**Carton palletizing robot: product brief**

**Who needs it**
- Packing halls that still stack heavy cartons by hand. We build each robot to order for one customer's line, 12 a year.

**What it is**
- A floor-mounted robot arm with its own carton gripper. It takes cartons off a conveyor and stacks them on a pallet, keeping them level.

**Targets**
- Payload: 90 kg in addition to the gripper. Today's cartons weigh up to 50 kg and are 330 to 390 mm wide.
- Rate: 400 cartons an hour, with the pallet a quarter turn from the conveyor.
- Reach: anywhere from 1,100 to 2,200 mm from the turning axis, over 2,000 mm of height.
- Rotation: 300° for the arm and 300° for the carton.
- Gap between neighbouring cartons: 20 mm at most.
- Repeatability: 1 mm.
- Life: 20,000 working hours.

**Site**
- Foot and electrical cabinet together within 800 x 800 mm of floor.
- Mass with gripper under 1,000 kg.
- Indoors, with carton dust.
- Supply: 220 V single phase, 1.2 kW on average, and air at 4.5 bar.

**Safety and standards**
- If power or air fails, neither arm nor carton may drop.
- ISO 10218-1: no more than 250 mm/s at the tool while teaching.
- Tool interface ISO 9409-1-125-6-M10, so that customers can fit other tools.

**Who makes it**
- A small steel fabricator with a machine shop. It has no foundry, and its milling machine takes plates but not a whole robot body.

# The design

I start with the load. The payload is 90 kg and I allow 43 kg for the gripper, so 133 kg hangs from the wrist. Four motions are enough to stack level cartons: turn, reach, lift, and turn the carton.

**Where to put the motors**

A serial arm with a motor at each joint is the obvious layout. At 2.2 m its shoulder would hold 133 x 9.81 x 2.2 = 2.9 kN m from the load alone, which asks for a very large reducer. A column with a telescoping boom avoids that torque, but needs over 2 m of upright guide and a boom that slides out behind the robot.

I choose a pantograph. Two short slides inside the turret move two pivots, and the wrist copies them, enlarged. With a ratio of 6 the wrist moves six times as far as the reach slide and five times as far as the lift slide. I give the wrist 1,500 mm of reach and 2,300 mm of height, so the slides travel only 250 and 460 mm. A ratio of 4 would ease the forces, but the lift would then travel 767 mm and its rails would outgrow a housing 912 mm high.

The upper arm is 1,250 mm long and the forearm 1,600. At the farthest corner, shoulder and wrist pivot lie 2,558 mm apart, and the arms can span 2,850. Two levelling rods keep the wrist upright through parallelograms, which saves a fifth motor out at the wrist.

The price is that forces and errors grow by the same ratio. That is why both slides have ball screws and profile rails.

**The lift carries everything**

The load at the wrist puts 5 x 9.81 x 133 = 6.5 kN on the lift slide. The weight of the links brings this to about 13 kN at worst, an estimate still to be tested. A 7.16 N m motor through a 26:84 belt and a 10 mm lead gives 7.16 x 3.23 x 628 x 0.9 = 13.1 kN. So I leave out a balancer for now. The rated force has no margin in the worst pose, and that stays open: if the true force is higher, the lift needs a balancer or a larger motor.

The load pulls the carriage upward. I therefore put the fixed bearing at the bottom, which keeps the 40 mm screw in tension. The rear arm sweeps the middle of the turret, so the screw stands 128 mm to its right.

The motor's brake holds 27 kN at the slide, but it acts through the belt. A second brake of 30 N m sits on the screw itself and holds 30 x 628 = 19 kN. It also closes when a sensor loses the belt.

I estimate that the reach slide needs 3.9 kN at rest. Its motor gives 3.18 x 3 x 628 x 0.9 = 5.4 kN.

**Turning**

At a radius of 2.25 m the load's inertia is 133 x 2.25² = 673 kg m². Reaching 60°/s in 0.7 s takes 1.0 kN m for that, and about 1.4 kN m with the links. A 1 kW motor, a 2:1 belt and a hollow 89:1 cycloidal reducer give 680 N m rated and 2,000 peak.

The tilting moment at full reach is about 5 kN m. On a crossed roller bearing of 178 mm pitch that is 2 x 5 / 0.178 = 56 kN, and the weight above it adds about 3, against 135 kN static.

The lines rise through the reducer. Half of the 330° range twists 550 mm of free line by 165°, or 300° a metre, and I specify lines for 360.

At the wrist, carton and gripper have about 6 kg m². At 1.5 rad/s² that asks 9 N m. A payload 100 mm off the axis adds 90 x 0.1 x 3.4 = 31 N m as the arm swings, and the strain wave set is rated at 63.

**A body made of plates**

Twelve robots a year don't pay for patterns or dies, and the mill can't take a welded turret. So I screw the turret's frame together from plates that are milled while they lie flat: 20 mm S235 plates between two 10 mm walls. Dowel holes are reamed through the walls once the frame is square. Carriages and drive plates are S355. Covers are folded 2 mm sheet.

The upper arms are welded from S355 tube, 100 x 100, and the forearm from 4 mm S355 sheet. The front arm mainly pushes, pulls and twists, and 5 mm of wall is enough. The rear arm is a lever. I estimate up to 2.5 kN m at its lower collar, and over about 80 cm³ that is 31 MPa, so it gets 8 mm. The welds at its ends see this 400 times an hour, so they go right through the wall.

Each main pivot has two taper roller bearings on a 40 mm shaft, with lip seals that face outward against carton dust. The waist hub, the tool flange and the pivots' shafts and rings are turned from C45 and 42CrMo4. I buy motors, reducers, screws, rails, bearings, belts, cylinders and switchgear.

**Holding a carton**

Suction would hang a 50 kg carton by its lid, so I clamp it from two sides. Each jaw has a 63 mm cylinder: 3,117 mm² at 0.45 MPa is 1.4 kN, or about 1.1 kN after friction in the guides. Two pads at a friction of 0.5 then hold 1.1 kN, which is 2.2 times a 50 kg carton. A rocker and two links keep the jaws centred.

Jaw and pad are 5 mm thick each, and collars on the guide rods limit the opening to 8, so cartons stand 18 mm apart. The collars are set by hand for each carton size. Blocking valves trap the air if the supply fails. The gripper's frame is aluminium plate, since every kilogram there counts five times at the lift.

**Cabinet and cables**

The electrics stand in a stainless cabinet between the pedestal's four posts. Its roof dips into a bay that keeps the waist's belt dust and grease out of the switchgear. The wrist's cables and hose follow the levelling rods, with a loop at shoulder, elbow and wrist.

**Assembly and service**

The pedestal is welded and the cabinet slides in. The waist is built up on its deck and bolted on, and the frame follows. Then come rails, carriages and screws, the arms, the wrist, and last the gripper and covers. A hatch in the cabinet's rear wall gives access to the waist's belt and the reducer's nipple. Changing that belt is awkward, because the lines that rise through it must be unplugged and drawn up.

**Check against the brief**

- Payload 90 kg: not shown for the lift, which has 13.1 kN against an estimated 13 at rest. That force must be worked out from the weighed links, then tested. The jaws miss it: they are for 50 kg cartons, and at 90 kg their grip would be only 1.25 times the weight. For the full payload the cylinders need a bore of 80 mm, which gives 1.25 x (80/63)² = 2.0 times. How they fit between the guide bushes is still to be worked out.
- Carton width: met. The pads close to 296 mm, and take 430 with 8 mm of opening a side.
- 400 an hour: my cycle to a place 2,250 mm out takes 8.8 s of the 9 allowed. Other places on the pallet and motor heating are to be tested.
- Reach and height: met, 950 to 2,450 mm and 2,300 mm.
- Rotation: met, 330° at both.
- Gap: met, 18 mm, for cartons that don't bulge and are gripped by their upper 190 mm, so that the gripper's frame clears the neighbours. Placing errors of 1 mm at each of two cartons use up the 2 mm left, so this hangs on the repeatability.
- Repeatability: to be tested. For 1 mm at the tool the reach slide must repeat within 0.16 mm.
- 20,000 hours: at an estimated mean of 7.2 kN the lift's ball nut reaches (52.9 / 7.2)³ = 397 million turns, or 24,000 h at 16,300 an hour. A mean above 7.7 kN would miss the target and call for a larger nut, so that load must be measured. The arms' welds, the reducers and the belts are to be tested, and the lives of the rails and the other bearings worked out.
- Floor: met. The foot is 720 mm across and the mode switch's key stands 387 from the middle. The beacon's bracket overhangs to 415, well above the floor.
- Mass: my sum link by link is about 900 kg, which is under 1,000; to be weighed.
- Supply: 220 V and 4.5 bar are met. The 1.2 kW average is to be tested.
- Power or air failure: met for the arm by the brakes (reach 7.2 kN against 3.9, lift 19 kN on the screw alone against 13), though the reach has no second brake if its belt breaks. The reach screw needs a brake and a belt sensor like the lift's; 7,200 / 628 = 11.5 N m matches its motor's brake. It fits only ahead of the pulley, so the front cover must come forward, and the safety relay's 4 A output, with 3.4 A taken, must grow. The blocking valves hold the carton until the trapped air leaks away; how long is to be tested. As it drops in the end, this target is missed: each cylinder needs a spring-applied rod lock that closes when the air fails, and the gripper must be lengthened to take it, as a 390 mm carton leaves only 20 mm a side. The lift has nothing to spare for the mass of this and of larger cylinders, so it must be saved elsewhere in the gripper.
- Teaching speed: met. The drives hold the waist under 2°/s, the wrist under 5°/s, and the slides under 15 and 30 mm/s. The gripper's farthest point is a guide rod's end, 460 mm from the wrist axis with the jaws wide open. It moves at up to √(86² + 90²) + 0.122 x 460 = 181 mm/s across and 150 up or down, together √(181² + 150²) = 235 mm/s. With the waist at 4°/s the gripper's far end would reach 271, even with the wrist still.
- Tool interface: met, with six M10 threads on a 125 mm circle, an 80 mm pilot and a 10 mm dowel hole.

Other points remain. The housing's top is slotted for the arms, so carton dust reaches the rails and ball screws, and they need cleaning. That doesn't yet answer the brief: bellows or strip covers over the slides must be added. The waist's stop post bends if it is hit at full speed, and is then renewed. The rear lifting points stand behind the centre of mass, so the robot must always hang from four points, the front two being ears on the walls. From two eye bolts alone it would tip, so none stay on the robot: plain hexagon bolts fill their threads, and the eye bolts belong to a four-legged lifting frame. Its beams, and legs that pass the arm, are still to be worked out.

**Open points, not yet in the model that follows**

- These hold up its release: the reach screw's brake and belt sensor, the rod locks and a test of the grip they keep, the lift's force, the slides' dust covers, and the lifting frame.
- The larger cylinders hold it up too, as the brief asks for 90 kg. Whether they can wait until a customer has cartons over 50 kg is for the buyer to say, and I have no answer yet.

design.py (build123d, millimetres) builds the pieces and their assembly, and ends with product, the parts list, where each made piece names the folder of its shop programs. Its other words: bodies: what moves as one, the first standing still; joins: how the copies of a body hold; joints: a tree, each at 0 in the pose drawn; stops: copies that meet at the end of a range; loops: pins that close a linkage; couples: gears, screws, belts and cables; cables: drawn only; order: each copy with the way it comes from, and how far; show: about six seconds of the product at work; stands: false if it is held, hung or bolted down; mounted: what a wall, door or bench holds; yearly: how many are made in a year; spec: the ratings, loads, sizes and flows of such a product; drives: what moves each axis; tools: tool points with their payload; unit: two parts of one bought reducer or screw; tolerances: datums, sizes and fits that matter, by piece. Part 1 of 6:

FILE: design.py
"""Four-axis palletizing robot: a turret on a pedestal, a pantograph arm on two ball screw slides, a level wrist and a carton clamp.

The turret's axes are u forward, v to its left and z up. Pivots: A rear arm's foot, B short link on the rear arm,
C forearm's tail, D front arm's foot, E elbow, F wrist.
"""

import math
from collections import namedtuple
from contextlib import contextmanager

from build123d import *


# ---- Linkage
RATIO = 6  # the wrist moves 6 times as far as the reach slide, and 5 times as far as the lift slide
UPPER, FORE = 1250, 1600  # DE and EF
FOOT, TAIL = UPPER / (RATIO - 1), FORE / (RATIO - 1)  # AB, and BD = CE
LIFT_U, SHOULDER_Z = -250, 1440  # the lines that A and D slide along
WRIST_AHEAD, WRIST_DROP = 180, 133  # from F to the middle of the tool flange
REACH_RANGE, HEIGHT_RANGE = (950, 2450), (600, 2900)  # of the wrist axis, and of F
OVERRUN = 2  # of each slide, up to its buffers
WAIST_RANGE = WRIST_RANGE = 330
REAR_CRANK, FORE_CRANK = (-200, 130), (170, 170)  # the levelling rods' pins, from their pivots
HEADING, REACH, HEIGHT = -90, 1570, 1185
PAYLOAD = 90

# ---- Pedestal
PED, PED_CORNER, BASE_T = 720, 120, 15
POST_W = 160
POST_D = 80
POST_WALL = 4
POST_R = 380
POST_TOP = 725
POST_CORNER = 8
VENT, VENT_Z = 6.5, 40
FRAME_T = 25
FRAME_OPENING, FRAME_WINDOW = (580, 300), [(-190, 185), (190, 185), (110, 300), (-110, 300)]
DECK, DECK_T, DECK_BOLT = 700, 25, 230
DECK_Z = POST_TOP + FRAME_T
DECK_TOP = DECK_Z + DECK_T
FACING = 1  # what the mill takes off a rolled face or a cut edge where something seats
ANCHORS, ANCHOR_HOLE = [(x, y) for x in (-290, -180, 180, 290) for y in (-105, 105)], 22  # for M20 anchors inside the cabinet
FITTING_Z, FITTING_PITCH = 560, 50  # screws of the beacon and the regulator
BEACON_D = 95
BEACON_H = 165
BEACON_BASE = 57
BEACON_Z = 586
BEACON_OUT = 75
BEACON_PITCH = 60
BRACKET_W = 90
BRACKET_T = 4
BRACKET_FOOT = 20
BRACKET_WAY = 14
REGULATOR_AT, REGULATOR_W = (45, 28), 40  # its ports, above the screws and off the post
SHUT_OFF_L = 34
POST_TIE_Z, POST_HOSE = 365, -60  # a tie holds the supply hose on the regulator's post, so far from its middle
STOP_R = 235
STOP_ANGLE = -84
STOP_D = 40
STOP_H = 80
STOP_LUG_H = 45
STOP_FLANGE, STOP_FLANGE_T, STOP_PCD = 84, 15, 64
SLEEVE_D, SLEEVE_BORE, SLEEVE_H = 56, 39, 40
DOG_R, DOG_H, DOG_SPREAD, WAIST_SWITCH_ANGLE = 180, 75, 10.5, 55  # the two dogs trip the waist's limit switch 2 degrees past its range

# ---- Cabinet
DOOR_X = 345
CAB_Y = 165
CAB_TOP = 722
CAB_T = 1.5
CAB_R = 2
CAB_LIP = 28
DOOR_Z, DOOR_RIM = (20, 720), 20
DOOR_SCREWS = [(154, z) for z in (90, 640)]
DOOR_STANDOFF, STANDOFF_HOLE = 8, 7.1  # each door is screwed down on two, and squeezes its gasket by 28%
CAB_X = DOOR_X - DOOR_STANDOFF
DOOR_END_RIM, SILL_H, SILL_FOOT = 7.5, 30, 20
GASKET_W, GASKET_T, GASKET_Y, GASKET_Z = 12, 9, 149, (28, 712)  # its section and its outer edges
BAY_Z, BAY_FLOOR, BAY_TOP = 580, (-282, 90), 140  # the roof dips under the waist's gearing: the underside and ends of that floor, and where its slope comes up
LINES_WAY, MOTOR_OPENING = 52, (174, 226)  # in the bay's floor
SKIRT, SKIRT_GAP, SKIRT_SCREWS = (96, 268), 1, (96, 248)  # two halves close that opening round the motor
HATCH_AT, HATCH, HATCH_OPENING, HATCH_SCREWS = (-60, 652), (250, 124), (210, 94), (230, 80)  # in the rear wall, to the belt and the reducer's nipple
HINGE_AT, HINGES_Z = (324, 174), (150, 590)  # behind the posts
HINGE_D, HINGE_PIN, HINGE_KNUCKLE, HINGE_LEAF = 10, 5, 30, 16
WALL_SCREWS = [(x, CAB_Y - 18) for x in (-230, 230)]
LAMP_AT = (55, 567)
STOP_AT, MODE_AT, ISOLATOR_AT, PANEL_HOLE = (-70, 660), (30, 660), (130, 615), 22.5
SOCKETS_AT, SOCKET_HOLE = [(-x, 70) for x in (140, 170, 200)], 16.2  # for the guard, the pendant and the conveyor; behind a post
PLUG_LONG, LEAD_D = 55, 6
PENDANT_AT, PENDANT_HEADING = (3000, -640), -5  # outside the arm's sweep
AERIAL_AT = (205, 450)
OUTLET_AT, MAT_T = (50, 520), 10  # in the switch door
DRIVES_OUTLET_AT = (214, 650)  # in the rear wall, over the drives
GRILLE_L, GRILLE_W = 88, 7
GRILLE_PITCH = 12
CLINCH_HOLE = 6.4
BOARD_HOLE = 3.2
FAN_AT = (185, 255)  # blows in under the drives
FAN = 120
FAN_DEEP = 38
FAN_PITCH = 105
MAINS_AT = (-170, 90)
AIR_AT = (30, 480)
BEACON_GLAND_AT = (-110, 540)
GLAND_HOLE = 20.5
EARTH_AT, EARTH_T = (10, 80), 0.8
DOOR_EARTH_AT, WALL_EARTHS_AT, STUD_FOOT = (-110, 430), [(120, 130), (-230, 250)], 1
PANEL_X = 100
PANEL_W = 270
PANEL_T = 4
PANEL_FOOT = 60
PANEL_SCREWS = [(PANEL_X - 40, y) for y in (-100, 100)]  # in its foot and in its head
DRIVE_PITCH, WAY_PITCH, WAY_Z, WAY_D = 70, 66, 350, 45  # a cable way lies under each drive
Device = namedtuple("Device", "w h deep")
DRIVE = Device(60, 160, 170)
CONTROLLER = Device(110, 80, 45)
SUPPLY = Device(97, 129, 30)
FILTER = Device(60, 90, 40)
RESISTOR = Device(60, 115, 30)
AIR_SWITCH = Device(36, 56, 25)
PENDANT = Device(200, 80, 55)
# the devices' mounting ears and terminals
EAR = 12
EAR_T = 2
STRIP_H = 8
PANEL_BLOCK = 45
DRIVES_AT = [(DRIVE_PITCH * (k - 1.5), 480) for k in range(4)]
WAYS_AT = [(WAY_PITCH * (k - 1.5), WAY_Z) for k in range(4)]
CONTROLLER_AT = (-60, 260)
SUPPLY_AT = (-80, 124)
FILTER_AT = (-20, 110)
RESISTOR_AT = (-235, 0)  # on the base plate, which takes its heat, under the door's outlet and away from the switchgear
AIR_SWITCH_AT = (-DRIVE_PITCH, 480)  # its screws come out between two drives
BOARD_AT = (70, 215)
BOARD_W = 120
BOARD_H = 190
BOARD_T = 1.6
BOARD_HOLES = (110, 180)
BOARD_STAND = 10
BOARD_PLUGS = {"supply": (38, -86), "safety": (52, -54), "outputs": (52, -28), "inputs": (52, 16), "states": (36, -40), "brakes": (30, 86), "drives": (-2, 86),
               "turret": (-52, 56), "gripper": (-52, 18), "cell": (-52, -12), "air": (-52, -34), "beacon": (-52, -52), "modes": (-52, -70), "lamp": (-40, -86),
               "pendant": (-11, -86)}
# top-hat rail EN 60715 TH35
DIN_Z = 260
DIN_L = 260
DIN_PITCH = 240
DIN_W = 35
DIN_H = 7.5
BREAKER = Device(36, 82, 70)
SMALL_BREAKER = Device(18, 82, 70)
CONTACTOR = Device(45, 78, 86)
RELAY = Device(45, 96, 115)
TERMINALS = Device(52, 50, 45)

# ---- Waist
NECK_D = 280
NECK_H = 61
NECK_FLOOR = 16
NECK_Z, CYCLO_Z = DECK_TOP - FACING, DECK_Z + FACING
NECK_PCD = 260
NECK_SCREWS = 8
NECK_HOLES_FROM, RING_HOLES_FROM = 22.5, 15  # degrees
NECK_PILOT, NECK_BORE, WAIST_SEAL_W = 202, 190, 15
DECK_FACED = NECK_D + 2
Ring = namedtuple("Ring", "bore od wide pitch roller count inner_pcd outer_pcd screw sink")
# crossed roller bearings
WAIST_RING = Ring(115, 240, 28, 178, 11.2, 12, 139, 217, 8, 8.6)
WRIST_RING = Ring(55, 120, 15, 85, 6, 8, 65, 105, 5, 5.4)
RING_Z = NECK_Z + NECK_FLOOR
FLOOR_Z, HUB_SHIM = 870, 1
HUB_D = 210
HUB_Z, HUB_TOP = CYCLO_Z + HUB_SHIM, FLOOR_Z + FACING
HUB_PILOT, FLOOR_FACED = 165, HUB_D + 2
HUB_PCD = 188
HUB_SCREWS = 12
HUB_WELL = 156
HUB_WELL_Z = 845
HUB_THROAT = 100
HUB_THROAT_Z = 775
HUB_BORE = 56
CYCLO_RATIO = 89
CYCLO_D = 250
CYCLO_PILOT = 200
CYCLO_FLANGE = 25
CYCLO_L = 75
CYCLO_PCD = 226
CYCLO_SCREWS = 12
CYCLO_OUT = 160
CYCLO_OUT_PCD = 80
CYCLO_OUT_SCREWS = 12
CYCLO_IN = 80
CYCLO_END = 127
CYCLO_HOLLOW = 50
CYCLO_KEY = 10
PILLAR_ACROSS, PILLAR_H = 13, 130
BUNG_T, BUNG_PCD, BUNG_SQUEEZE = 8, 60, 0.5

# ---- Motors, belts, screws and rails
Servo = namedtuple("Servo", "frame pilot pcd screw shaft reach key long flange")
WAIST_SERVO = Servo(130, 110, 145, 8, 22, 55, 6, 180, 12)
LIFT_SERVO = Servo(130, 110, 145, 8, 22, 55, 6, 205, 12)
REACH_SERVO = Servo(80, 70, 90, 6, 19, 40, 6, 164, 8)
WRIST_SERVO = Servo(60, 50, 70, 5, 14, 30, 5, 127, 6)
Belt = namedtuple("Belt", "small large teeth wide start")  # start: from the motor's face to the pulley's teeth
WAIST_BELT = Belt(36, 72, 127, 25, 26)
LIFT_BELT = Belt(26, 84, 155, 25, 25)
REACH_BELT = Belt(24, 72, 100, 15, 21)
# HTD 5M
BELT_PITCH = 5
BELT_BACK = 1.2
BELT_LAND = 0.57
BELT_TOOTH = 2
PULLEY_HUB = 9.5
PULLEY_RIM = 1.5
SET_SCREW_Z = -5.5
MotorPlate = namedtuple("MotorPlate", "long wide t slots")
LARGE_PLATE, SMALL_PLATE = MotorPlate(160, 220, 12, (110, 190)), MotorPlate(104, 140, 10, (60, 116))
SLOT_L, LIFT_BELT_ANGLE = 19, 166
Screw = namedtuple("Screw", "d long nut nut_l flange flange_t flat pcd angles journal journal_l drive drive_l key keys lock nipple")  # keys: from the shaft's end
REACH_SCREW = Screw(32, 375, 50, 90, 80, 12, 62, 65, (0, 45, 135, 180, 225, 315), 25, 57, 20, 27, 6, (1,), 20, 22.5)
LIFT_SCREW = Screw(40, 722, 63, 93, 93, 14, 70, 78, (15, 45, 135, 165, 195, 225, 315, 345), 30, 60, 25, 69, 8, (5, 45), 20, 0)
LEAD = 10
Support = namedtuple("Support", "od wide pcd screw count way sunk")  # way: the hole in its plate; sunk: the depth of its seat there
# ZKLF 2575 and ZKLF 30100, each in an H7 seat
REACH_SUPPORT, LIFT_SUPPORT = Support(75, 28, 58, 6, 4, 46, 12), Support(100, 38, 80, 8, 8, 62, 3)
NUT_PLAY = 0.4  # each ball nut has this room in its bracket, and is tightened when run up to the fixed bearing
BRAKE_D, BRAKE_H, BRAKE_PCD, BRAKE_HUB = 138, 25, 128, 45  # on the lift screw
BRAKE_RING_T, BRAKE_RING_BORE = 6, 100  # sets the brake off its shelf, clear of the lock nut
BRAKE_SPACER, END_WASHER = 8, (36, 8.4, 4)
LOCK_NUT_D, LOCK_NUT_SLOT = 45, (5, 2)  # on the lift screw
BELT_SENSOR_AT, BELT_SENSOR_IN = (-370, 923), 12
Ball = namedtuple("Ball", "bore od wide")
# 6205, 6206, 6208, 6008
REACH_FLOAT = Ball(25, 52, 15)
LIFT_FLOAT = Ball(30, 62, 16)
SHOULDER_BALL = Ball(40, 80, 18)
ELBOW_BALL = Ball(40, 68, 15)
CLIPS = {25: (1.2, 0.55), 30: (1.5, 0.7)}  # DIN 471: thickness and depth of groove
FLOAT_END, KEY_SUNK, KEY_L = 5, 3.5, 22
SOCKET, SERVO_PILOT = Device(22, 20, 30), 3
# size 30 profile rail
RAIL_W = 28
RAIL_H = 26
RAIL_WAIST = 20.5
RAIL_PITCH = 80
RAIL_SINK = 12
BLOCK_THREAD = 12
BLOCK_W = 60
BLOCK_H = 45
BLOCK_GAP = 6
BLOCK_L = 97.4
BLOCK_STEEL = 70
BLOCK_HOLES = 40
REACH_RAIL = 480
REACH_RAIL_U = 50
REACH_RAIL_V = 150
REACH_BLOCKS = (-50, 50)
LIFT_RAIL = 720
LIFT_RAIL_Z = 1360
LIFT_RAIL_V = 168
LIFT_BLOCKS = (-85, 60)
SEAT_W, SEAT_DEEP = 40, 2
REACH_SEAT_V, LIFT_SEAT_V = (v + (RAIL_W - SEAT_W) / 2 for v in (REACH_RAIL_V, LIFT_RAIL_V))  # each rail lies against its seat's outer flank
BUFFER_D = 30
BUFFER_H = 20
NIPPLE_D, NIPPLE_H = 7, 10.5
SWITCH_D = 12
SWITCH_L = 45
SWITCH_GAP = 2
SWITCH_HOLE = 12.5
SWITCH_NUT = 4
SWITCH_SET, SWITCH_INSET = 8, 2  # each limit switch is set along a slot, whose middle lies inside the end of travel
JUNCTION, TURRET_JUNCTION_AT = Device(50, 40, 30), (-202, 1190)
# where the arm's three lines are held on the left wall
CLAMP = Device(70, 20, 37)
CLAMP_AT = (60, 1275)
CLAMP_SCREWS = (-28, 28)
LINE_PITCH = 14
LINE_V = 238
P_CLIP_W = 12
P_CLIP_T = 2.5
P_CLIP_TAB = 1.5
P_CLIP_OFF = 16
FLOOR_CLIPS, WALL_CLIP = [((165, 30), 90), ((-160, 80), 165)], ((-130, 1180), 180)  # on the slide motors' cables and the switches' cable: place and heading

# ---- Housing
HALF = 265
COVER_T = 2
COVER_R = 3
SEAM = 0.5
FRONT = 360
BACK = -645
BOTTOM = 868
TOP = 1780
CHIN_U = 215
CREASE_Z = 1175
BROW_Z = 1525
RIDGE_U = -25
HEEL_Z = 943
HEEL_U = -473
SLOT_RIGHT, SLOT_LEFT, SILL_Z = -85, 160, 1330
BACK_SILL_Z = 1600
BACK_SCREWS_Z = (990, 1550)
LIP_FRONT_Z = 1355
LIP_BACK_Z = 1625
BELLY_U = (-465, -172)
BELLY_HALF = 212
BELLY_SCREWS = [(u, v) for u in (-455, -185) for v in (-170, 170)]
HOOD_DEEP, HOOD_SCREWS_V = 72, (-50, 50)
FRONT_SCREW_Z = 1235
CHIN_SCREW = 50
SIDE_SCREWS_U = (-350, 70)
EYE_U = -335

# ---- Turret frame and carriages
PLATE_T = 20
WALL_T = 10
WALL_IN = 203
HEAD_T = 25
FLOOR_U = (-470, 212)
FLOOR_TOP = FLOOR_Z + PLATE_T
WALL_V = WALL_IN + WALL_T / 2
HEAD_Z = TOP - COVER_T - HEAD_T
HEAD_U, HEAD_HALF = (-425, -290), 38
LIFT_BUFFER_U, LIFT_BUFFER_V = -330, 181
FLOOR_WINDOW = ((-440, -290), (-20, 150))
PULLEY_WAY = 144
MOTOR_WAY = 80
ARM_WAY = 88  # half of the room that the arms sweep
BLOCK_RISE, CARRIAGE_HALF, CARRIAGE_END = 66, 185, 100
CARRIAGE_T = PLATE_T - FACING
CARRIAGE_Z = SHOULDER_Z - BLOCK_RISE - CARRIAGE_T
BED_SEAT = CARRIAGE_Z - BLOCK_H
BED_Z, BED_L = BED_SEAT + SEAT_DEEP - PLATE_T, 530
REACH_AXIS_Z, DRIVE_U, BRIDGE_U = 1215, 284, -121
DRIVE_Z = (1138, 1288)
DRIVE_HALF = 200
DRIVE_SCREWS = [(v, z) for v in (-188, 188) for z in (1152, 1268)]
DRIVE_DOWELS = [(-140, 1215), (20, 1150)]
NUT_U, NUT_T, NUT_SCREWS_V, NUT_DOWELS_V = 38, 25, (-18, 18), (-38, 38)
PIVOT_T = 25
PIVOT_IN = 83
PIVOT_R = 58
PIVOT_FOOT = 75
PIVOT_SCREWS, PIVOT_DOWELS = (-55, 55), (-30, 30)
SHOULDER_WAY = 70
LUG_V, LUG_Z, LUG_SCREWS_Z, REACH_BUFFER = 150, (1320, 1390), (1335, 1375), (168, 1370)
# the reach nut's bracket is a web between two cheeks; along u from D, and up from the screw
NUT_HALF, NUT_LOW, NUT_HANG = 55, -43, CARRIAGE_Z - REACH_AXIS_Z
NUT_CHEEK_TOP, NUT_CHEEK_FOOT, NUT_CHEEK_RIM = (-35, CARRIAGE_END), (28, 73), 25
NUT_CHEEK_SCREWS, NUT_CHEEK_SINK_D, NUT_CHEEK_SINK = (-20, 85), 18, 8
NUT_FACED = 2  # each ball nut's seat is spot-faced after welding, so much wider than its flange
# the lift carriage's front face; heights from A
SLIDE_U = -326
SLIDE_HALF = 196
SLIDE_Z = (-131, 123)
SLIDE_NOTCH = -25
SLIDE_LAND_W, SLIDE_HOLDS = BLOCK_W + 4, [(v, z) for v in (-122, 122) for z in (-110, 90)]
COLUMN_SEAT = SLIDE_U - CARRIAGE_T - BLOCK_H
COLUMN_U, COLUMN_Z, COLUMN_SLOT_Z, COLUMN_TOP = COLUMN_SEAT + SEAT_DEEP - PLATE_T, 950, 1200, 1752
LIFT_AXIS = (-272, -128)
SHELF_TOP = 995
SHELF_END = -190
BRAKE_Z = SHELF_TOP - PLATE_T - BRAKE_RING_T
SHELF_LAND, SHELF_SCREWS_V = 22, (-110, 0, 110)
MOTOR_SHELF_END, MOTOR_SHELF_HALF, MOTOR_SHELF_SCREWS_V = -610, 200, (-185, 20, 185)
NUT_SHELF_U, NUT_SHELF_V, NUT_SHELF_TOP = -225, (-172, -84), 10
TAIL_HALF, TAIL_Z, TAIL_SCREWS = 52, (-131, -45), [(v, z) for v in (-18, 18) for z in (-113, -63)]
TAIL_DOWEL = (0, sum(TAIL_Z) / 2)
WALL_TOP = [(300, 1100), (FRONT - COVER_T, 1200), (FRONT - COVER_T, 1375), (338, 1395), (-130, 1395), (-280, HEAD_Z)]
WALL_BACK = [(-435, HEAD_Z), (-435, 1600), (BACK + COVER_T, 1645), (BACK + COVER_T, 1530), (-435, 1530), (-435, 1060), (-600, 1015), (BACK + COVER_T, 1015),
             (BACK + COVER_T, 960), (-620, 935), (FLOOR_U[0], FLOOR_Z)]
WALL_WINDOWS = [[(-175, 945), (175, 945), (230, 1100), (230, 1250), (-70, 1250), (-70, 1140), (-175, 1140)], [(-345, 1060), (-230, 1060), (-230, 1250), (-345, 1250)],
                [(-345, 1310), (-250, 1310), (-250, 1420), (-205, 1420), (-305, 1660), (-345, 1660)]]
WALL_CHIN, EYE_NOTCH = (32, 90), (12, 6)
LIFTING_EAR, LIFTING_EAR_R, SHACKLE_HOLE = (300, 1430), 32, 22  # the front lifting point of each wall
COLUMN_WINDOW = ((-100, 100), (1025, 1140))
COLUMN_SLOPE = (1560, 1640)
SHELF_WINDOW = ((-345, -240), (35, 165))
MOTOR_SHELF_WINDOW = ((-575, -445), (65, 170))
HOLD_DOWN = 6.6  # holes by which wide plates are screwed to the mill's table
FLOOR_HOLDS = [(u, v) for u in (-130, 130) for v in (-130, 130)]
COLUMN_HOLDS = [(v, z) for v in (-120, 120) for z in (1015, 1280, 1560)]
CRANK_HOLDS, BLOCK_HOLDS = [(62, -20), (130, 72)], [(-50, -20), (50, -20)]
BED_HOLDS, BRIDGE_HOLDS = [(u, 104) for u in (-200, 0, 200)], [(v, REACH_AXIS_Z) for v in (-70, 70)]
SHELF_HOLDS, BULKHEAD_HOLDS = [(u, v) for u in (-365, -215) for v in (-40, 100)], [(-140, 1255), (-140, 1160), (120, 1150)]
TIP_U, TIP_V, TIP_SCREWS, TIP_DOWELS = (COLUMN_U, -228), (-168, -88), (-158, -98), (-140, -116)  # the plate of the lift screw's upper bearing
# The frame is screwed together from plates whose seats and edges are milled while they lie flat. Each is held between the walls by M10 screws and dowels in its edges.
Edge = namedtuple("Edge", "screws dowels")  # along the edge
FLOOR_EDGE = Edge((-440, -165, -85, 20, 110, 190), (-400, 150))
COLUMN_EDGE = Edge((1010, 1150, 1290, 1430, 1570, 1710), (1080, 1640))
SHELF_EDGE = Edge((-352, -290, -215), (-372, -250))
BRIDGE_EDGE = Edge((1205, 1275), (1175, 1240))
BULKHEAD_EDGE = Edge((1195, 1225), (1172, 1248))
BED_EDGE = Edge((-240, -120, 0, 120, 240), ())
EDGE_THREAD, EDGE_DOWEL, DOWEL_HOLE = 18, 14, 16

# ---- Arms
TUBE, TUBE_WALL, TUBE_CORNER = 100, 5, 10  # EN 10219
REAR_TUBE_WALL, REAR_TUBE_CORNER = 8, 12  # EN 10210
FORK_IN, CHEEK_T, CHEEK_W = 55, 20, 120
FORK_OUT = FORK_IN + CHEEK_T
TOP_FORK, FOOT_FORK = 215, 165  # from the pivot to the collar
COLLAR_W = 156
COLLAR_H = 124
COLLAR_T = 15
COLLAR_STEP, COLLAR_VENT = 25, 12  # of each collar, between its cheeks
FORK_STEP_H = 90  # that step, where the forearm or the short link swings past it
TUBE_L = UPPER - TOP_FORK - FOOT_FORK - 2 * COLLAR_T
LINK_R = 54
LINK_WAIST = 56
LINK_BLEND = 40
LINK_T = 10
LINK_OUT = 46
SKIN, RIB_W, RIB_BEND = 4, 50, 8
RIB = [(1120, 53), (1040, 112), (0, 172), (-250, 110), (-310, 53)]  # its back, from E along and above the forearm
BOSS_D = 84
BOSS_L = 106
BOSS_WEB = 50
BOSS_BORE = 60
WELD_GAP = 0.3
TAPER, TAPER_CUP = Ball(40, 68, 19), 14.5  # taper roller bearing 32008
SHAFT_D = 40
SHAFT_PLAY = 0.02
CAP_D = 54
CAP_T = 6
CAP_PILOT = 3
LAND_D = 50
SEAL_W = 8
SHAFT_SCREW = 12
PULLER = 10
SHIM = 0.5  # DIN 988; picked to fill each fork as welded
GREASE_WAY, GREASE_SHORT = 4, 20  # each shaft's cross hole, and how far it lies short of the boss's middle
SPACER_COLLAR, SPACER_PLAY = 10, 0.6
SEAL_RING = FORK_IN - BOSS_WEB / 2 - TAPER.wide - SHIM
GAP_RING = PIVOT_IN + PIVOT_T - SHOULDER_BALL.wide - FORK_OUT - SHIM
CRANK_OUT, CRANK_R = PIVOT_IN + PIVOT_T, 30
ELBOW_HUB_L = 2 * ELBOW_BALL.wide + GAP_RING
ELBOW_OUT = FORK_OUT + SEAL_RING + ELBOW_HUB_L
ELBOW_WINDOW = [(-2, 80, 14), (70, 136, 8), (-100, 116, 8)]  # its corners' centres and radii
ROD_V, ROD_D, ROD_WALL = 130, 33.7, 2.6
# rod end M20 x 1.5
EYE_D = 50
EYE_W = 18
EYE_BALL = 34.9
EYE_BALL_W = 25
EYE_L = 78
EYE_THREAD = 47
PLUG_AT = 48
PLUG_COLLAR = 14
PLUG_L = 34
PLUG_THREAD = (20, 1.5)
SPACER_D = 28
SPACER_BORE = 20.5
HARNESS_D = 12
SIGNAL_D = 7
HOSE_D = 8
TIE_W = 7.6
TIE_T = 1.6
WRIST_SAG = 105  # of the lines under the fore rod's lower end
REAR_TIES, FORE_TIES = [(260, 120), (640, 128), (1020, 150)], [(260, 180), (760, 180)]  # along the rod, and round it from its top

# ---- Wrist; heights from the tool flange
WRIST_BASE = 78
WRIST_TOP = 166
WRIST_FRONT = 90
WRIST_HEEL = -110
WRIST_KNEE = 66
WRIST_EYE = 42
WRIST_T = 15
WRIST_D, WRIST_PILOT, WRIST_SCREWS = 150, 95, [(u, v) for u in (-54, 54) for v in (-25, 25)]
# ISO 9409-1-125-6-M10
FLANGE_D = 160
FLANGE_T = 18
FLANGE_PCD = 125
FLANGE_PILOT = 80
FLANGE_RECESS = 8
FLANGE_SINK_D, FLANGE_SINK = 10, 13.5
WRIST_SEAL_D, WRIST_SEAL_W = 100, 8  # under the bearing, in the same bore
WRIST_RING_Z, WAVE_Z, WAVE_ROOM = FLANGE_T + 2 + WRIST_SEAL_W, 70, 7
WRIST_NIPPLE_AT, DRAIN_ANGLE, DRAIN_Z, DRAIN_DEEP = (-39, 0), 195, 47, 44  # grease goes in over the gear, and out by a plug over the bearing
# strain wave set 25
WAVE_RATIO = 80
WAVE_OD = 85
WAVE_W = 10
WAVE_PCD = 75
WAVE_PITCH = 63.5
WAVE_CUP = 21.8
WAVE_BOSS = 40
WAVE_BORE = 20
WAVE_BOSS_PCD = 30
WAVE_BOSS_T, WAVE_HUB = 5, 17
HOME_AT, FLAG_H = (-92, 35), 50
WRIST_CLAMP_AT, WRIST_CLAMP_ANGLE = (-1, 277), 45  # inside the left cheek at the fore rod's pin, and square to that rod in the middle of its swing

# ---- Gripper; x along the jaws' travel, heights from the tool flange
GRIP_END = 402
GRIP_LEG = 250
GRIP_SHOULDER = 332
GRIP_IN = 136
GRIP_SIDE_T = 12
GRIP_TOP = 4
GRIP_BEVEL = -53
GRIP_ARCH = -74
GRIP_BOTTOM = -200
DECK_PLATE_T, DECK_PLATE_END, GRIP_TOP_SCREWS = 12, 325, (-290, -190, -100, 100, 190, 290)
END_T = 15
END_IN = 385
END_TOP = -76
END_SCREWS_Z = (-92, -123, -154, -185)
LIP_T = 1.5
LIP_FROM = 275
LIP_TO = (386, -38)
LIP_SCREWS = [(295, y) for y in (-100, 100)]
# compact cylinder 63 x 75
RAM_Z = -147
RAM = 75.5
RAM_BORE = 63
RAM_L = 124
RAM_PITCH = 56.5
RAM_ROD = 16
RAM_NOSE = 8
RAM_STROKE = 75
RAM_PORT = 8.2
GUIDE_Y = 82
GUIDE_D = 25
GUIDE_L = 195
BUSH_D = 40
BUSH_L = 112
BUSH_FLANGE = 62
BUSH_T = 8
BUSH_PCD = 51
JAW_W = 530
JAW_Z = (-390, -90)
JAW_T = 5
JAW_BACK = 186
PAD_T = 5
PAD_TOP = -160
CARRIER_SINK_D, CARRIER_SINK = 18, 11
CARRIER_W, CARRIER_T, JAW_SCREWS = 230, 20, [(y, z) for y in (-45, 45) for z in (-106, -142)]
# a rocker under the middle of the top plate, and a link from it to each jaw, keep the jaws centred
ROCKER_R, ROCKER_EYE, ROCKER_HUB, ROCKER_T, ROCKER_Z = 60, 11, 17, 15, -26
ROCKER_BOSS, RING_RISE = 24, 6
JAW_LINK_L, JAW_LINK_T, JAW_PIN_Y, JAW_PIN_WAY = 205, 8, 53, 18
Pin = namedtuple("Pin", "d long screw screw_l neck neck_l head head_h key")
# shoulder screws ISO 7379; the rocker's takes the force of both cylinders when one jaw is stopped first
LINK_PIN = Pin(10, 10, 8, 13, 6.2, 2.8, 16, 7, 5)
ROCKER_PIN = Pin(16, ROCKER_T + 1, 12, 18, 9.2, 4, 24, 11, 8)
LINK_BUSH, ROCKER_BUSH, PIN_FLANGE = 12, 18, 1
ROCKER_UNDER = ROCKER_Z - (ROCKER_PIN.long + ROCKER_T) / 2
TONGUE_W, TONGUE_TOP = 30, ROCKER_UNDER - LINK_PIN.long
JAW_PIN_IN = END_IN - RAM_L - RAM_NOSE - CARRIER_T / 2  # a carrier's pin with its cylinder right in
JAW_OPEN = JAW_PIN_IN - CARRIER_T / 2 - JAW_BACK
JAW_PINS = [(side * (JAW_PIN_IN - JAW_OPEN), side * JAW_PIN_Y) for side in (1, -1)]
JAW_STOP, STOP_COLLAR_D, STOP_COLLAR_W = 8, 45, 15  # collars on the guide rods let each jaw open so far off the carton; they are set for each size, up to JAW_OPEN
STOP_COLLAR_OUT = END_IN - BUSH_L - JAW_BACK - CARRIER_T - JAW_STOP - STOP_COLLAR_W  # from the carrier
STOP_SLIT, STOP_SCREW_AT = 1.6, (17.5, 5.5, STOP_COLLAR_W / 2)
JAW_SLOT = (182, JAW_PIN_IN + SWITCH_D / 2)  # the switch that sees the jaws open is set along it
JAW_SWITCHES_AT = [(JAW_PINS[0][0] + JAW_STOP + SWITCH_D / 2, JAW_PIN_Y), (RAM_STROKE - JAW_PIN_IN, -JAW_PIN_Y)]  # over the pins: jaws open, and shut on nothing
VALVE_AT = (70, -38)
VALVE_L = 67
VALVE_H = 35
VALVE_T = 22
VALVE_SCREWS = (-11, 11)
VALVE_PORTS = (-11.25, 11.25)
VALVE_SCREW_DROP, VALVE_EXHAUSTS, COIL_PLUG = -13, (-19.5, 19.5), (86, 31)
HOSE_WAY, HOSE_WAY_D = (215, -43), 34
MAST_W = 20
MAST_T = 6
MAST_BEND = 10
MAST_HEAD = 38
MAST_EYE = 26
MAST = [(-90, 5), (-225, 5), (-283, 135)]
MAST_SCREWS = (-102, -124)
GRIP_JUNCTION_AT, FLAG_AT = (-145, -34), (HOME_AT[1], -HOME_AT[0])

# ---- Standard sizes
THREAD = {3: 0.5, 4: 0.7, 5: 0.8, 6: 1, 8: 1.25, 10: 1.5, 12: 1.75, 16: 2, 20: 2.5}
CORE = {3: 2.5, 4: 3.3, 5: 4.2, 6: 5, 8: 6.8, 10: 8.5, 12: 10.2, 16: 14, 20: 17.5}
CLEAR = {3: 3.4, 4: 4.5, 5: 5.5, 6: 6.6, 8: 9, 10: 11, 12: 13.5, 16: 17.5, 20: 22}
HEAD = {3: 5.5, 4: 7, 5: 8.5, 6: 10, 8: 13, 10: 16, 12: 18, 20: 30}
KEY_SOCKET = {3: 2.5, 4: 3, 5: 4, 6: 5, 8: 6, 10: 8, 12: 10, 20: 17}
BUTTON, STUD = {4: 7.6, 5: 9.5, 6: 10.5, 8: 14}, {3: 6, 5: 8, 6: 10, 8: 14}
G18, G14, PIPE_THREAD = 9.73, 13.16, {9.73: 0.907, 13.16: 1.337}
ELBOW_TUBE, PILOT_TUBE, BRANCH_TUBE = (22, 0, 13), (0, 0, 27), (5.5, 0, 32)  # where the tubes leave the push-in fittings
LEAD_IN = 0.5
REAM_STOCK, REAM_SHORT, DRILL_POINT = 0.3, 0.5, 118  # on the diameter; short of the drill; degrees
PILOT_PLAY = 0.05
WIDE_PLAY = 0.15
PILOT_H = 4
RACE_GAP = 0.05
PRESS = 0.04  # outer rings sit in P7 seats
UP_FROM = (Align.CENTER, Align.CENTER, Align.MIN)
DOWN_FROM = (Align.CENTER, Align.CENTER, Align.MAX)


# ---- The pantograph
def slides(reach, height):
    """Where the two carriages stand for a wrist axis at that radius and pivot F at that height: D's u and A's z."""
    return LIFT_U + (reach - WRIST_AHEAD - LIFT_U) / RATIO, (RATIO * SHOULDER_Z - height) / (RATIO - 1)


def bearing(a, b):
    return math.degrees(math.atan2(b.Y - a.Y, b.X - a.X))


def polar(r, angle, centre=(0, 0)):
    return centre[0] + r * math.cos(math.radians(angle)), centre[1] + r * math.sin(math.radians(angle))


(REACH_MIN, LIFT_MAX), (REACH_MAX, LIFT_MIN) = map(slides, REACH_RANGE, HEIGHT_RANGE)
SHOULDER_U, LIFT_Z = slides(REACH, HEIGHT)
A, D, F = Vector(LIFT_U, LIFT_Z), Vector(SHOULDER_U, SHOULDER_Z), Vector(REACH - WRIST_AHEAD, HEIGHT)
ARM_ANGLE = bearing(D, F) + math.degrees(math.acos((UPPER**2 + (F - D).length ** 2 - FORE**2) / (2 * UPPER * (F - D).length)))
E = D + Vector(polar(UPPER, ARM_ANGLE))
FORE_ANGLE = bearing(E, F)
C = E - Vector(polar(TAIL, FORE_ANGLE))
B = D + C - E


def centres(belt):
    """The distance at which a belt of stock length lies taut on its two pulleys."""
    step, apart = (belt.large - belt.small) * BELT_PITCH / (2 * math.pi), 200.0
    for _ in range(8):
        lean = math.asin(step / apart)
        apart = (BELT_PITCH * (belt.teeth - (belt.large + belt.small) / 2) / 2 - step * lean) / math.cos(lean)
    return apart


def grid(dx, dy, centre=(0, 0)):
    return [(centre[0] + i * dx / 2, centre[1] + j * dy / 2) for i in (-1, 1) for j in (-1, 1)]


def circle(pcd, count, start=0, centre=(0, 0)):
    return [polar(pcd / 2, start + 360 * k / count, centre) for k in range(count)]


def clip_screw(place, heading):
    return polar(P_CLIP_OFF, heading + 90, place)


def rail_holes(long):
    return [RAIL_PITCH * (k + 0.5) - long / 2 for k in range(long // RAIL_PITCH)]


WAIST_MOTOR_AT = (-centres(WAIST_BELT), 0)
LIFT_MOTOR_AT = polar(centres(LIFT_BELT), LIFT_BELT_ANGLE, LIFT_AXIS)
REACH_MOTOR_AT = (centres(REACH_BELT), REACH_AXIS_Z)
CHIN_ANGLE = bearing(Vector(CHIN_U, BOTTOM), Vector(FRONT, CREASE_Z))
REACH_SWITCHES = [(u, CARRIAGE_Z + CARRIAGE_T / 2) for u in (REACH_MIN - CARRIAGE_END, REACH_MAX + CARRIAGE_END)]
LIFT_SWITCHES = [(SLIDE_U - CARRIAGE_T / 2, z) for z in (LIFT_MIN + SLIDE_Z[0], LIFT_MAX + SLIDE_Z[1])]
HUB_DOWEL, FLANGE_DOWEL = polar(HUB_PCD / 2, 180 / HUB_SCREWS), (FLANGE_PCD / 2, 0)
NECK_HOLES, FLANGE_HOLES = circle(NECK_PCD, NECK_SCREWS, NECK_HOLES_FROM), circle(FLANGE_PCD, 6, 30)
POST_AT, LUG_AT, WAIST_SWITCH_AT = polar(STOP_R, STOP_ANGLE), (-STOP_R, 0), polar(DOG_R, WAIST_SWITCH_ANGLE)
DOGS = [polar(DOG_R, STOP_ANGLE + 180 + WAIST_SWITCH_ANGLE + side * DOG_SPREAD) for side in (-1, 1)]
BRAKE_HOLES, LIFT_BUFFERS = circle(BRAKE_PCD, 3, 90, LIFT_AXIS), [(LIFT_BUFFER_U, side * LIFT_BUFFER_V) for side in (-1, 1)]
LUG_U = (REACH_MIN - OVERRUN - CARRIAGE_END - BUFFER_H - PLATE_T, REACH_MAX + OVERRUN + CARRIAGE_END + BUFFER_H)
PIVOT_FEET = [[(u, side * (PIVOT_IN + PIVOT_T / 2)) for u in along for side in (-1, 1)] for along in (PIVOT_SCREWS, PIVOT_DOWELS)]
NUT_CHEEK_FEET = [(u, side * (NUT_HALF + PLATE_T / 2)) for u in NUT_CHEEK_SCREWS for side in (-1, 1)]
BAY_NUTS = PANEL_SCREWS + grid(*SKIRT_SCREWS, WAIST_MOTOR_AT)
WAIST_LINES = [HARNESS_D, SIGNAL_D, SIGNAL_D, HARNESS_D, HARNESS_D, HOSE_D]  # round the hollow of the reducer


def in_the_wall(kind):
    """Where the screws or the dowels of each of the frame's plates pass through a wall, as (u, z)."""
    def level(edge, z, middle=0):
        return [(middle + u, z + PLATE_T / 2) for u in getattr(edge, kind)]

    def upright(edge, u):
        return [(u + PLATE_T / 2, z) for z in getattr(edge, kind)]

    return {"Floor plate": level(FLOOR_EDGE, FLOOR_Z), "Column": upright(COLUMN_EDGE, COLUMN_U), "Screw shelf": level(SHELF_EDGE, SHELF_TOP - PLATE_T),
            "Bridge": upright(BRIDGE_EDGE, BRIDGE_U), "Bulkhead": upright(BULKHEAD_EDGE, DRIVE_U - PLATE_T), "Rail bed": level(BED_EDGE, BED_Z, REACH_RAIL_U),
            "Buffer lug": [p for u in LUG_U for p in upright(Edge(LUG_SCREWS_Z, ()), u)]}


WALL_BOLTS, WALL_DOWELS = in_the_wall("screws"), in_the_wall("dowels")


# ---- Features that many pieces share. Holes run down from the current locations.
def on(points, z):
    return Locations(*[(x, y, z) for x, y in points])


def into(points, way):
    """Locations for holes that run into a piece along that way."""
    return Locations(*[Plane(p, z_dir=-Vector(way)).location for p in points])


def drill(d, depth):
    Cylinder(d / 2, depth, align=DOWN_FROM, mode=Mode.SUBTRACT)


def blind_thread(d, depth):
    drill(d, depth)
    drill(CORE[d], depth + 3 * THREAD[d])


def blind_reamed(d, depth):
    """The drill runs on past the reamer, and ends in its point."""
    r = (d - REAM_STOCK) / 2
    drill(d, depth)
    drill(2 * r, depth + REAM_SHORT)
    with Locations((0, 0, -depth - REAM_SHORT)):
        Cone(0, r, r / math.tan(math.radians(DRILL_POINT / 2)), align=DOWN_FROM, mode=Mode.SUBTRACT)


def edge_holes(edge, axis, sides=(-1, 1)):
    """The threads and dowel holes in the edges that lie against the walls; v runs along that axis of the plate."""
    for side in sides:
        way, point = Vector(*axis) * -side, lambda along: Vector(*axis) * side * WALL_IN + Vector(*axis[::-1]) * along + Vector(0, 0, PLATE_T / 2)
        with into(map(point, edge.screws), way):
            blind_thread(10, EDGE_THREAD)
        if edge.dowels:
            with into(map(point, edge.dowels), way):
                blind_reamed(10, DOWEL_HOLE)


def seat(d, depth):
    """A bored seat with its lead-in."""
    drill(d, depth)
    Cone(d / 2, d / 2 + LEAD_IN, LEAD_IN, align=DOWN_FROM, mode=Mode.SUBTRACT)


def outline(points, windows=(), round_by=0):
    """A flat blank through those corners, less windows with rounded corners."""
    with BuildSketch() as blank:
        Polygon(*points, align=None)
        if round_by:
            fillet(blank.vertices(), round_by)
        for window in windows:
            add(outline(window, round_by=15), mode=Mode.SUBTRACT)
    return blank.sketch


def box(xs, ys):
    return [(xs[0], ys[0]), (xs[1], ys[0]), (xs[1], ys[1]), (xs[0], ys[1])]


def octagon(across, corner):
    with BuildSketch() as blank:
        Rectangle(across, across)
        chamfer(blank.vertices(), corner)
    return blank.sketch


def lobes(*discs):
    """The outline round discs (x, y, r) that are listed anticlockwise; r = 0 is a sharp corner."""
    def tangent(a, b):
        out = bearing(Vector(a[:2]), Vector(b[:2])) - math.degrees(math.acos((a[2] - b[2]) / math.dist(a[:2], b[:2])))
        return polar(a[2], out, a), polar(b[2], out, b), out

    sides = [tangent(a, b) for a, b in zip(discs, discs[1:] + discs[:1])]
    with BuildSketch() as blank:
        with BuildLine():
            for disc, before, after in zip(discs, sides[-1:] + sides, sides):
                Line(after[0], after[1])
                if disc[2]:
                    CenterArc(disc[:2], disc[2], before[2], (after[2] - before[2]) % 360)
        make_face()
    return blank.sketch


def turned(*points, edge=LEAD_IN):
    """Half the section (r, z) of a round piece, listed anticlockwise, with its outer corners chamfered."""
    corners = []
    for before, at, after in zip(points[-1:] + points, points, points[1:] + points[:1]):
        a, b = (Vector(at) - Vector(before)).normalized(), (Vector(after) - Vector(at)).normalized()
        corners += [Vector(at) - a * edge, Vector(at) + b * edge] if edge and at[0] and a.cross(b).Z > 0.99 else [Vector(at)]
    with BuildSketch(Plane.XZ) as section:
        Polygon(*[(p.X, p.Y) for p in corners], align=None)
    return section.sketch


def folded(points, t, r):
    """The section of a strip whose right face runs through the points."""
    normals = [Vector(0, 0, 1).cross(Vector(b) - Vector(a)).normalized() for a, b in zip(points, points[1:])]
    inner = [Vector(p) + (m + n) * (t / (1 + m.dot(n))) for p, m, n in zip(points, normals[:1] + normals, normals + normals[-1:])]
    leftward = [m.cross(n).Z > 0 for m, n in zip(normals, normals[1:])]
    with BuildSketch() as section:
        with BuildLine():
            FilletPolyline(*points, radius=[r + t if left else r for left in leftward])
            FilletPolyline(*inner, radius=[r if left else r + t for left in leftward])
            Line(points[0], inner[0])
            Line(points[-1], inner[-1])
        make_face()
    return section.sketch


def flange(a, b, height, t, r, wider=(0, 0)):
    """Folds a flange up from the edge a to b of a sheet that lies on its left; past the bend it may be wider at either end."""
    along = (Vector(b) - Vector(a)).normalized()
    across, long = Plane(a, x_dir=along.cross(Vector(0, 0, 1)), z_dir=-along), math.dist(a, b)
    with BuildSketch(across) as bend:
        with Locations((0, t + r)):
            Circle(r + t)
            Circle(r, mode=Mode.SUBTRACT)
        Rectangle(r + t, r + t, align=Align.MIN, mode=Mode.INTERSECT)
    extrude(bend.sketch, long, dir=along)
    extrude(across.offset(wider[0]) * outline(box((r, r + t), (t + r, height))), long + sum(wider), dir=along)


def ring(od, bore, long):
    with BuildPart() as piece:
        revolve(turned((bore / 2, 0), (od / 2, 0), (od / 2, long), (bore / 2, long)), Axis.Z)
    return piece.part


def box_section(w, h, wall, corner):
    with BuildSketch() as section:
        RectangleRounded(w, h, corner)
        RectangleRounded(w - 2 * wall, h - 2 * wall, corner - wall, mode=Mode.SUBTRACT)
    return section.sketch


# ======== Pedestal
def make_base_plate():
    with BuildPart() as plate:
        extrude(octagon(PED, PED_CORNER), BASE_T)
        with on(ANCHORS, BASE_T):
            drill(ANCHOR_HOLE, BASE_T)
        with on([(x, side * y) for x, y in WALL_SCREWS for side in (-1, 1)] + [EARTH_AT], BASE_T):
            drill(6, BASE_T)
        with on(PANEL_SCREWS, BASE_T):
            drill(8, BASE_T)
        with on(ears(RESISTOR, RESISTOR_AT), BASE_T):
            blind_thread(4, 8)
    return plate.part


def post(fitting):
    with BuildPart() as piece:
        extrude(box_section(POST_D, POST_W, POST_WALL, POST_CORNER), POST_TOP - BASE_T)
        with into([(-POST_D / 2, 0, VENT_Z)], (1, 0, 0)):  # vents the weldment
            drill(VENT, POST_WALL)
        if fitting:
            with into([(POST_D / 2, side * FITTING_PITCH / 2, FITTING_Z - BASE_T) for side in (-1, 1)], (-1, 0, 0)):
                drill(4, POST_WALL)
    return piece.part


def make_post():
    return post(False)


def make_fitting_post():
    return post(True)


def make_top_frame():
    with BuildPart() as plate:
        extrude(octagon(PED, PED_CORNER), FRAME_T)
        with BuildSketch():
            RectangleRounded(*FRAME_OPENING, 20)
            with PolarLocations(0, 2):
                add(outline(FRAME_WINDOW, round_by=15))
        extrude(amount=FRAME_T, mode=Mode.SUBTRACT)
        with on(grid(2 * DECK_BOLT, 2 * DECK_BOLT), FRAME_T):
            drill(20, FRAME_T)
    return plate.part


def make_deck():
    """Spot-faced on both sides. The neck's pilot fits its bore; the reducer's has room in it, and is centred by the hub."""
    with BuildPart() as plate:
        extrude(octagon(DECK, PED_CORNER), DECK_T)
        with on([(0, 0)], DECK_T):
            drill(DECK_FACED, FACING)
        with into([(0, 0, 0)], (0, 0, 1)):
            drill(DECK_FACED, FACING)
        with on([(0, 0)], DECK_T - FACING):
            seat(NECK_PILOT, DECK_T)
        with on(grid(2 * DECK_BOLT, 2 * DECK_BOLT), DECK_T):
            drill(CLEAR[20], DECK_T)
        with on(NECK_HOLES + circle(CYCLO_PCD, CYCLO_SCREWS) + circle(STOP_PCD, 4, 45, POST_AT), DECK_T):
            drill(10, DECK_T)
        with on(grid(*LARGE_PLATE.slots, WAIST_MOTOR_AT) + DOGS, DECK_T):
            drill(8, DECK_T)
        with on([POST_AT], DECK_T):
            drill(STOP_D, DECK_T)
    return plate.part


def make_beacon_bracket():
    with BuildPart() as bracket:
        extrude(Plane.XZ * folded([(BEACON_OUT + BEACON_D / 2, BEACON_Z), (0, BEACON_Z), (0, FITTING_Z - BRACKET_FOOT)], BRACKET_T, BRACKET_T), BRACKET_W / 2, both=True)
        with into([(0, side * FITTING_PITCH / 2, FITTING_Z) for side in (-1, 1)], (1, 0, 0)):
            drill(CLEAR[4], BRACKET_T)
        with on([(BEACON_OUT, side * BEACON_PITCH / 2) for side in (-1, 1)], BEACON_Z):
            drill(CLEAR[5], BRACKET_T)
        with on([(BEACON_OUT, 0)], BEACON_Z):  # cable way
            drill(BRACKET_WAY, BRACKET_T)
    return bracket.part

def grille(centre):
    """The slots and screw holes under a filter mat."""
    with BuildSketch() as slots:
        with Locations(*[(centre[0], centre[1] + GRILLE_PITCH * k) for k in range(-3, 4)]):
            SlotOverall(GRILLE_L, GRILLE_W)
    extrude(slots.sketch, CAB_T, mode=Mode.SUBTRACT)
    with on(grid(FAN_PITCH, FAN_PITCH, centre), CAB_T):
        drill(CLEAR[4], CAB_T)


def cabinet_wall(rear):
    """Lies on its outer face; x along the cabinet, y up."""
    fold = CAB_T + CAB_R
    x, low = CAB_X - fold, BASE_T + fold
    with BuildPart() as wall:
        extrude(outline(box((-x, x), (low, CAB_TOP))), CAB_T)
        flange((x, low + CAB_T), (x, CAB_TOP), CAB_LIP, CAB_T, CAB_R)
        flange((-x, CAB_TOP), (-x, low + CAB_T), CAB_LIP, CAB_T, CAB_R)
        flange((CAB_T - x, low), (x - CAB_T, low), CAB_LIP, CAB_T, CAB_R)
        with into([(-CAB_X, z, CAB_Y - y) for y, z in DOOR_SCREWS], (1, 0, 0)):
            drill(STANDOFF_HOLE, CAB_T)
        with into([(u, BASE_T, CAB_Y - y) for u, y in WALL_SCREWS], (0, 1, 0)):
            drill(CLEAR[6] + 1, CAB_T)
        if rear:  # fan, outlet, hatch, mains gland, air way, isolator and aerial
            grille(FAN_AT)
            grille(DRIVES_OUTLET_AT)
            with BuildSketch():
                with Locations(HATCH_AT):
                    RectangleRounded(*HATCH_OPENING, 8)
            extrude(amount=CAB_T, mode=Mode.SUBTRACT)
            for points, d in (([MAINS_AT, AIR_AT], GLAND_HOLE), ([ISOLATOR_AT], PANEL_HOLE), ([AERIAL_AT], SWITCH_HOLE), (grid(*HATCH_SCREWS, HATCH_AT), CLINCH_HOLE)):
                with on(points, CAB_T):
                    drill(d, CAB_T)
        else:
            with on(SOCKETS_AT, CAB_T):
                drill(SOCKET_HOLE, CAB_T)
    return wall.part


def make_front_wall():
    return cabinet_wall(False)


def make_rear_wall():
    return cabinet_wall(True)


def make_cabinet_roof():
    """Seam-welded between the walls, with a lip over each door. It dips to a bay that keeps the waist's belt and reducer, their dust and their grease out of the switchgear."""
    end, top, lip, (near, far) = CAB_X - CAB_T, CAB_TOP - CAB_T, CAB_TOP - SILL_H, BAY_FLOOR
    with BuildPart() as roof:
        extrude(Plane.XZ * folded([(-end, lip), (-end, top), (near, top), (near, BAY_Z), (far, BAY_Z), (BAY_TOP, top), (end, top), (end, lip)], CAB_T, CAB_R), CAB_Y - CAB_T, both=True)
        with on(grid(2 * CAB_X, 2 * CAB_Y), CAB_TOP):  # room for the walls' lips
            Box(2 * (CAB_T + CAB_R), 2 * CAB_LIP, SILL_H, align=DOWN_FROM, mode=Mode.SUBTRACT)
        with BuildSketch(Plane.XY.offset(BAY_Z)):
            with Locations(WAIST_MOTOR_AT):
                RectangleRounded(*MOTOR_OPENING, 5)
        extrude(amount=CAB_T, mode=Mode.SUBTRACT)
        for points, d in (([(0, 0)], LINES_WAY), (BAY_NUTS, CLINCH_HOLE)):
            with on(points, BAY_Z + CAB_T):
                drill(d, CAB_T)
    return roof.part


def make_door_sill():
    """Welded between the walls' lips, below each door, so that the gasket has a land all round."""
    with BuildPart() as sill:
        extrude(Plane.XZ * folded([(-SILL_FOOT, 0), (0, 0), (0, SILL_H)], CAB_T, CAB_R), CAB_Y - CAB_LIP, both=True)
    return sill.part


def make_motor_skirt():
    """Its slots let it follow the motor when the belt is tightened."""
    long, wide = SKIRT
    with BuildPart() as half:
        with BuildSketch():
            add(outline(box((0, long), (-wide / 2, wide / 2))))
            RegularPolygon(WAIST_SERVO.frame / 2 + SKIRT_GAP, 8, major_radius=False, rotation=22.5, mode=Mode.SUBTRACT)
            with Locations(*grid(*SKIRT_SCREWS)[2:]):
                SlotCenterToCenter(SLOT_L - CLEAR[8], CLEAR[5], mode=Mode.SUBTRACT)
        extrude(amount=CAB_T)
    return half.part


def make_belt_hatch():
    with BuildPart() as hatch:
        with BuildSketch():
            RectangleRounded(*HATCH, 5)
        extrude(amount=CAB_T)
        with on(grid(*HATCH_SCREWS), CAB_T):
            drill(CLEAR[5], CAB_T)
    return hatch.part


def cabinet_door(switches):
    x, low, high = CAB_Y + SEAM - CAB_R + CAB_T, DOOR_Z[0] + CAB_T + CAB_R, DOOR_Z[1] - CAB_T - CAB_R
    with BuildPart() as door:
        extrude(outline(box((-x, x), (low, high))), CAB_T)
        flange((x, low + CAB_T), (x, high - CAB_T), DOOR_RIM, CAB_T, CAB_R)
        flange((-x, high - CAB_T), (-x, low + CAB_T), DOOR_RIM, CAB_T, CAB_R)
        flange((CAB_T - x, low), (x - CAB_T, low), DOOR_END_RIM, CAB_T, CAB_R)
        flange((x - CAB_T, high), (CAB_T - x, high), DOOR_END_RIM, CAB_T, CAB_R)
        with on(DOOR_SCREWS, CAB_T):
            drill(CLEAR[6], CAB_T)
        with on([STOP_AT, MODE_AT] if switches else [(-LAMP_AT[0], LAMP_AT[1])], CAB_T):
            drill(PANEL_HOLE, CAB_T)
        if switches:  # beacon's gland and air outlet
            with on([BEACON_GLAND_AT], CAB_T):
                drill(GLAND_HOLE, CAB_T)
            grille(OUTLET_AT)
    return door.part


def make_door():
    return cabinet_door(False)


def make_switch_door():
    return cabinet_door(True)


def ears(device, at=(0, 0)):
    return [(at[0], at[1] + side * (device.h + EAR) / 2) for side in (-1, 1)]


def make_electrical_panel():
    """Lies on the face that carries the drives; x across the cabinet, y up. Its foot is screwed to the base plate, and its head to the floor of the roof's bay."""
    low, high = BASE_T + 2 * PANEL_T, BAY_Z - 2 * PANEL_T
    devices = [*((DRIVE, at) for at in DRIVES_AT), (CONTROLLER, CONTROLLER_AT), (SUPPLY, SUPPLY_AT), (FILTER, FILTER_AT), (AIR_SWITCH, AIR_SWITCH_AT)]
    with BuildPart() as panel:
        extrude(outline(box((-PANEL_W / 2, PANEL_W / 2), (low, high))), PANEL_T)
        flange((-PANEL_W / 2, low), (PANEL_W / 2, low), PANEL_FOOT, PANEL_T, PANEL_T)
        with into([(y, BASE_T, PANEL_X - x) for x, y in PANEL_SCREWS], (0, 1, 0)):
            drill(CLEAR[8], PANEL_T)
        flange((PANEL_W / 2, high), (-PANEL_W / 2, high), PANEL_FOOT, PANEL_T, PANEL_T)
        with into([(y, BAY_Z, PANEL_X - x) for x, y in PANEL_SCREWS], (0, -1, 0)):
            drill(CLEAR[6], PANEL_T)
        with on([p for device, at in devices for p in ears(device, at)] + [(side * DIN_PITCH / 2, DIN_Z) for side in (-1, 1)], PANEL_T):
            drill(4, PANEL_T)
        with on(grid(*BOARD_HOLES, BOARD_AT), PANEL_T):
            drill(3, PANEL_T)
        with on(WAYS_AT, PANEL_T):
            drill(WAY_D, PANEL_T)
    return panel.part


def make_io_board():
    with BuildPart() as board:
        with BuildSketch():
            Rectangle(BOARD_W, BOARD_H)
        extrude(amount=BOARD_T)
        with on(grid(*BOARD_HOLES), BOARD_T):
            drill(BOARD_HOLE, BOARD_T)
    return board.part


# ======== Waist
def make_neck():
    pilot, bore, room = (NECK_PILOT - WIDE_PLAY) / 2, NECK_BORE / 2, WAIST_RING.od / 2
    with BuildPart() as neck:
        revolve(turned((bore, -PILOT_H), (pilot, -PILOT_H), (pilot, 0), (NECK_D / 2, 0), (NECK_D / 2, NECK_H), (room, NECK_H), (room, NECK_FLOOR),
                       (bore, NECK_FLOOR)), Axis.Z)
        with on(NECK_HOLES, NECK_H):
            drill(CLEAR[10], NECK_H)
        with on(circle(WAIST_RING.outer_pcd, WAIST_RING.count, RING_HOLES_FROM), NECK_FLOOR):
            drill(WAIST_RING.screw, NECK_FLOOR)
        with into([(0, NECK_D / 2, NECK_FLOOR + WAIST_RING.wide / 2)], (0, -1, 0)):  # leads grease to the groove round the bearing
            drill(6, NECK_D / 2 - room + 1)
    return neck.part


def make_waist_hub():
    """Stands on the crossed roller's inner ring; a shim fills the gap between its foot and the reducer's output flange."""
    spigot, pilot = (WAIST_RING.bore - SHAFT_PLAY) / 2, (HUB_PILOT - WIDE_PLAY) / 2
    shoulder, top, well, throat = (z - HUB_Z for z in (RING_Z + WAIST_RING.wide, HUB_TOP, HUB_WELL_Z, HUB_THROAT_Z))
    with BuildPart() as hub:
        revolve(turned((HUB_BORE / 2, 0), (spigot, 0), (spigot, shoulder), (pilot, shoulder), (pilot, shoulder + 2), (HUB_D / 2, shoulder + 2), (HUB_D / 2, top),
                       (pilot, top), (pilot, top + PILOT_H),
                       (HUB_WELL / 2, top + PILOT_H), (HUB_WELL / 2, well), (HUB_THROAT / 2, well), (HUB_THROAT / 2, throat), (HUB_BORE / 2, throat)), Axis.Z)
        with on(circle(HUB_PCD, HUB_SCREWS), top):
            blind_thread(12, 24)
        with on([HUB_DOWEL], top):
            drill(10, 16)
        with on(circle(WAIST_RING.inner_pcd, WAIST_RING.count), well):
            drill(CLEAR[WAIST_RING.screw], well - shoulder)
        with on(circle(CYCLO_OUT_PCD, CYCLO_OUT_SCREWS), throat):
            drill(CLEAR[10], throat)
    return hub.part


def motor_plate(plate, servo):
    """The motor seats on its top; the slots tighten the belt, and a jack bolt in the large plate's edge keeps it so."""
    with BuildPart() as piece:
        with BuildSketch():
            RectangleRounded(plate.long, plate.wide, 8)
            with Locations(*grid(*plate.slots)):
                SlotOverall(SLOT_L, CLEAR[8], mode=Mode.SUBTRACT)
        extrude(amount=plate.t)
        with on([(0, 0)], plate.t):
            seat(servo.pilot, plate.t)
        with on(circle(servo.pcd, 4, 45), plate.t):
            drill(servo.screw, plate.t)
        if plate is LARGE_PLATE:
            with into([(plate.long / 2, 0, plate.t / 2)], (-1, 0, 0)):
                blind_thread(6, 16)
    return piece.part


def make_large_motor_plate():
    return motor_plate(LARGE_PLATE, WAIST_SERVO)


def make_small_motor_plate():
    return motor_plate(SMALL_PLATE, REACH_SERVO)
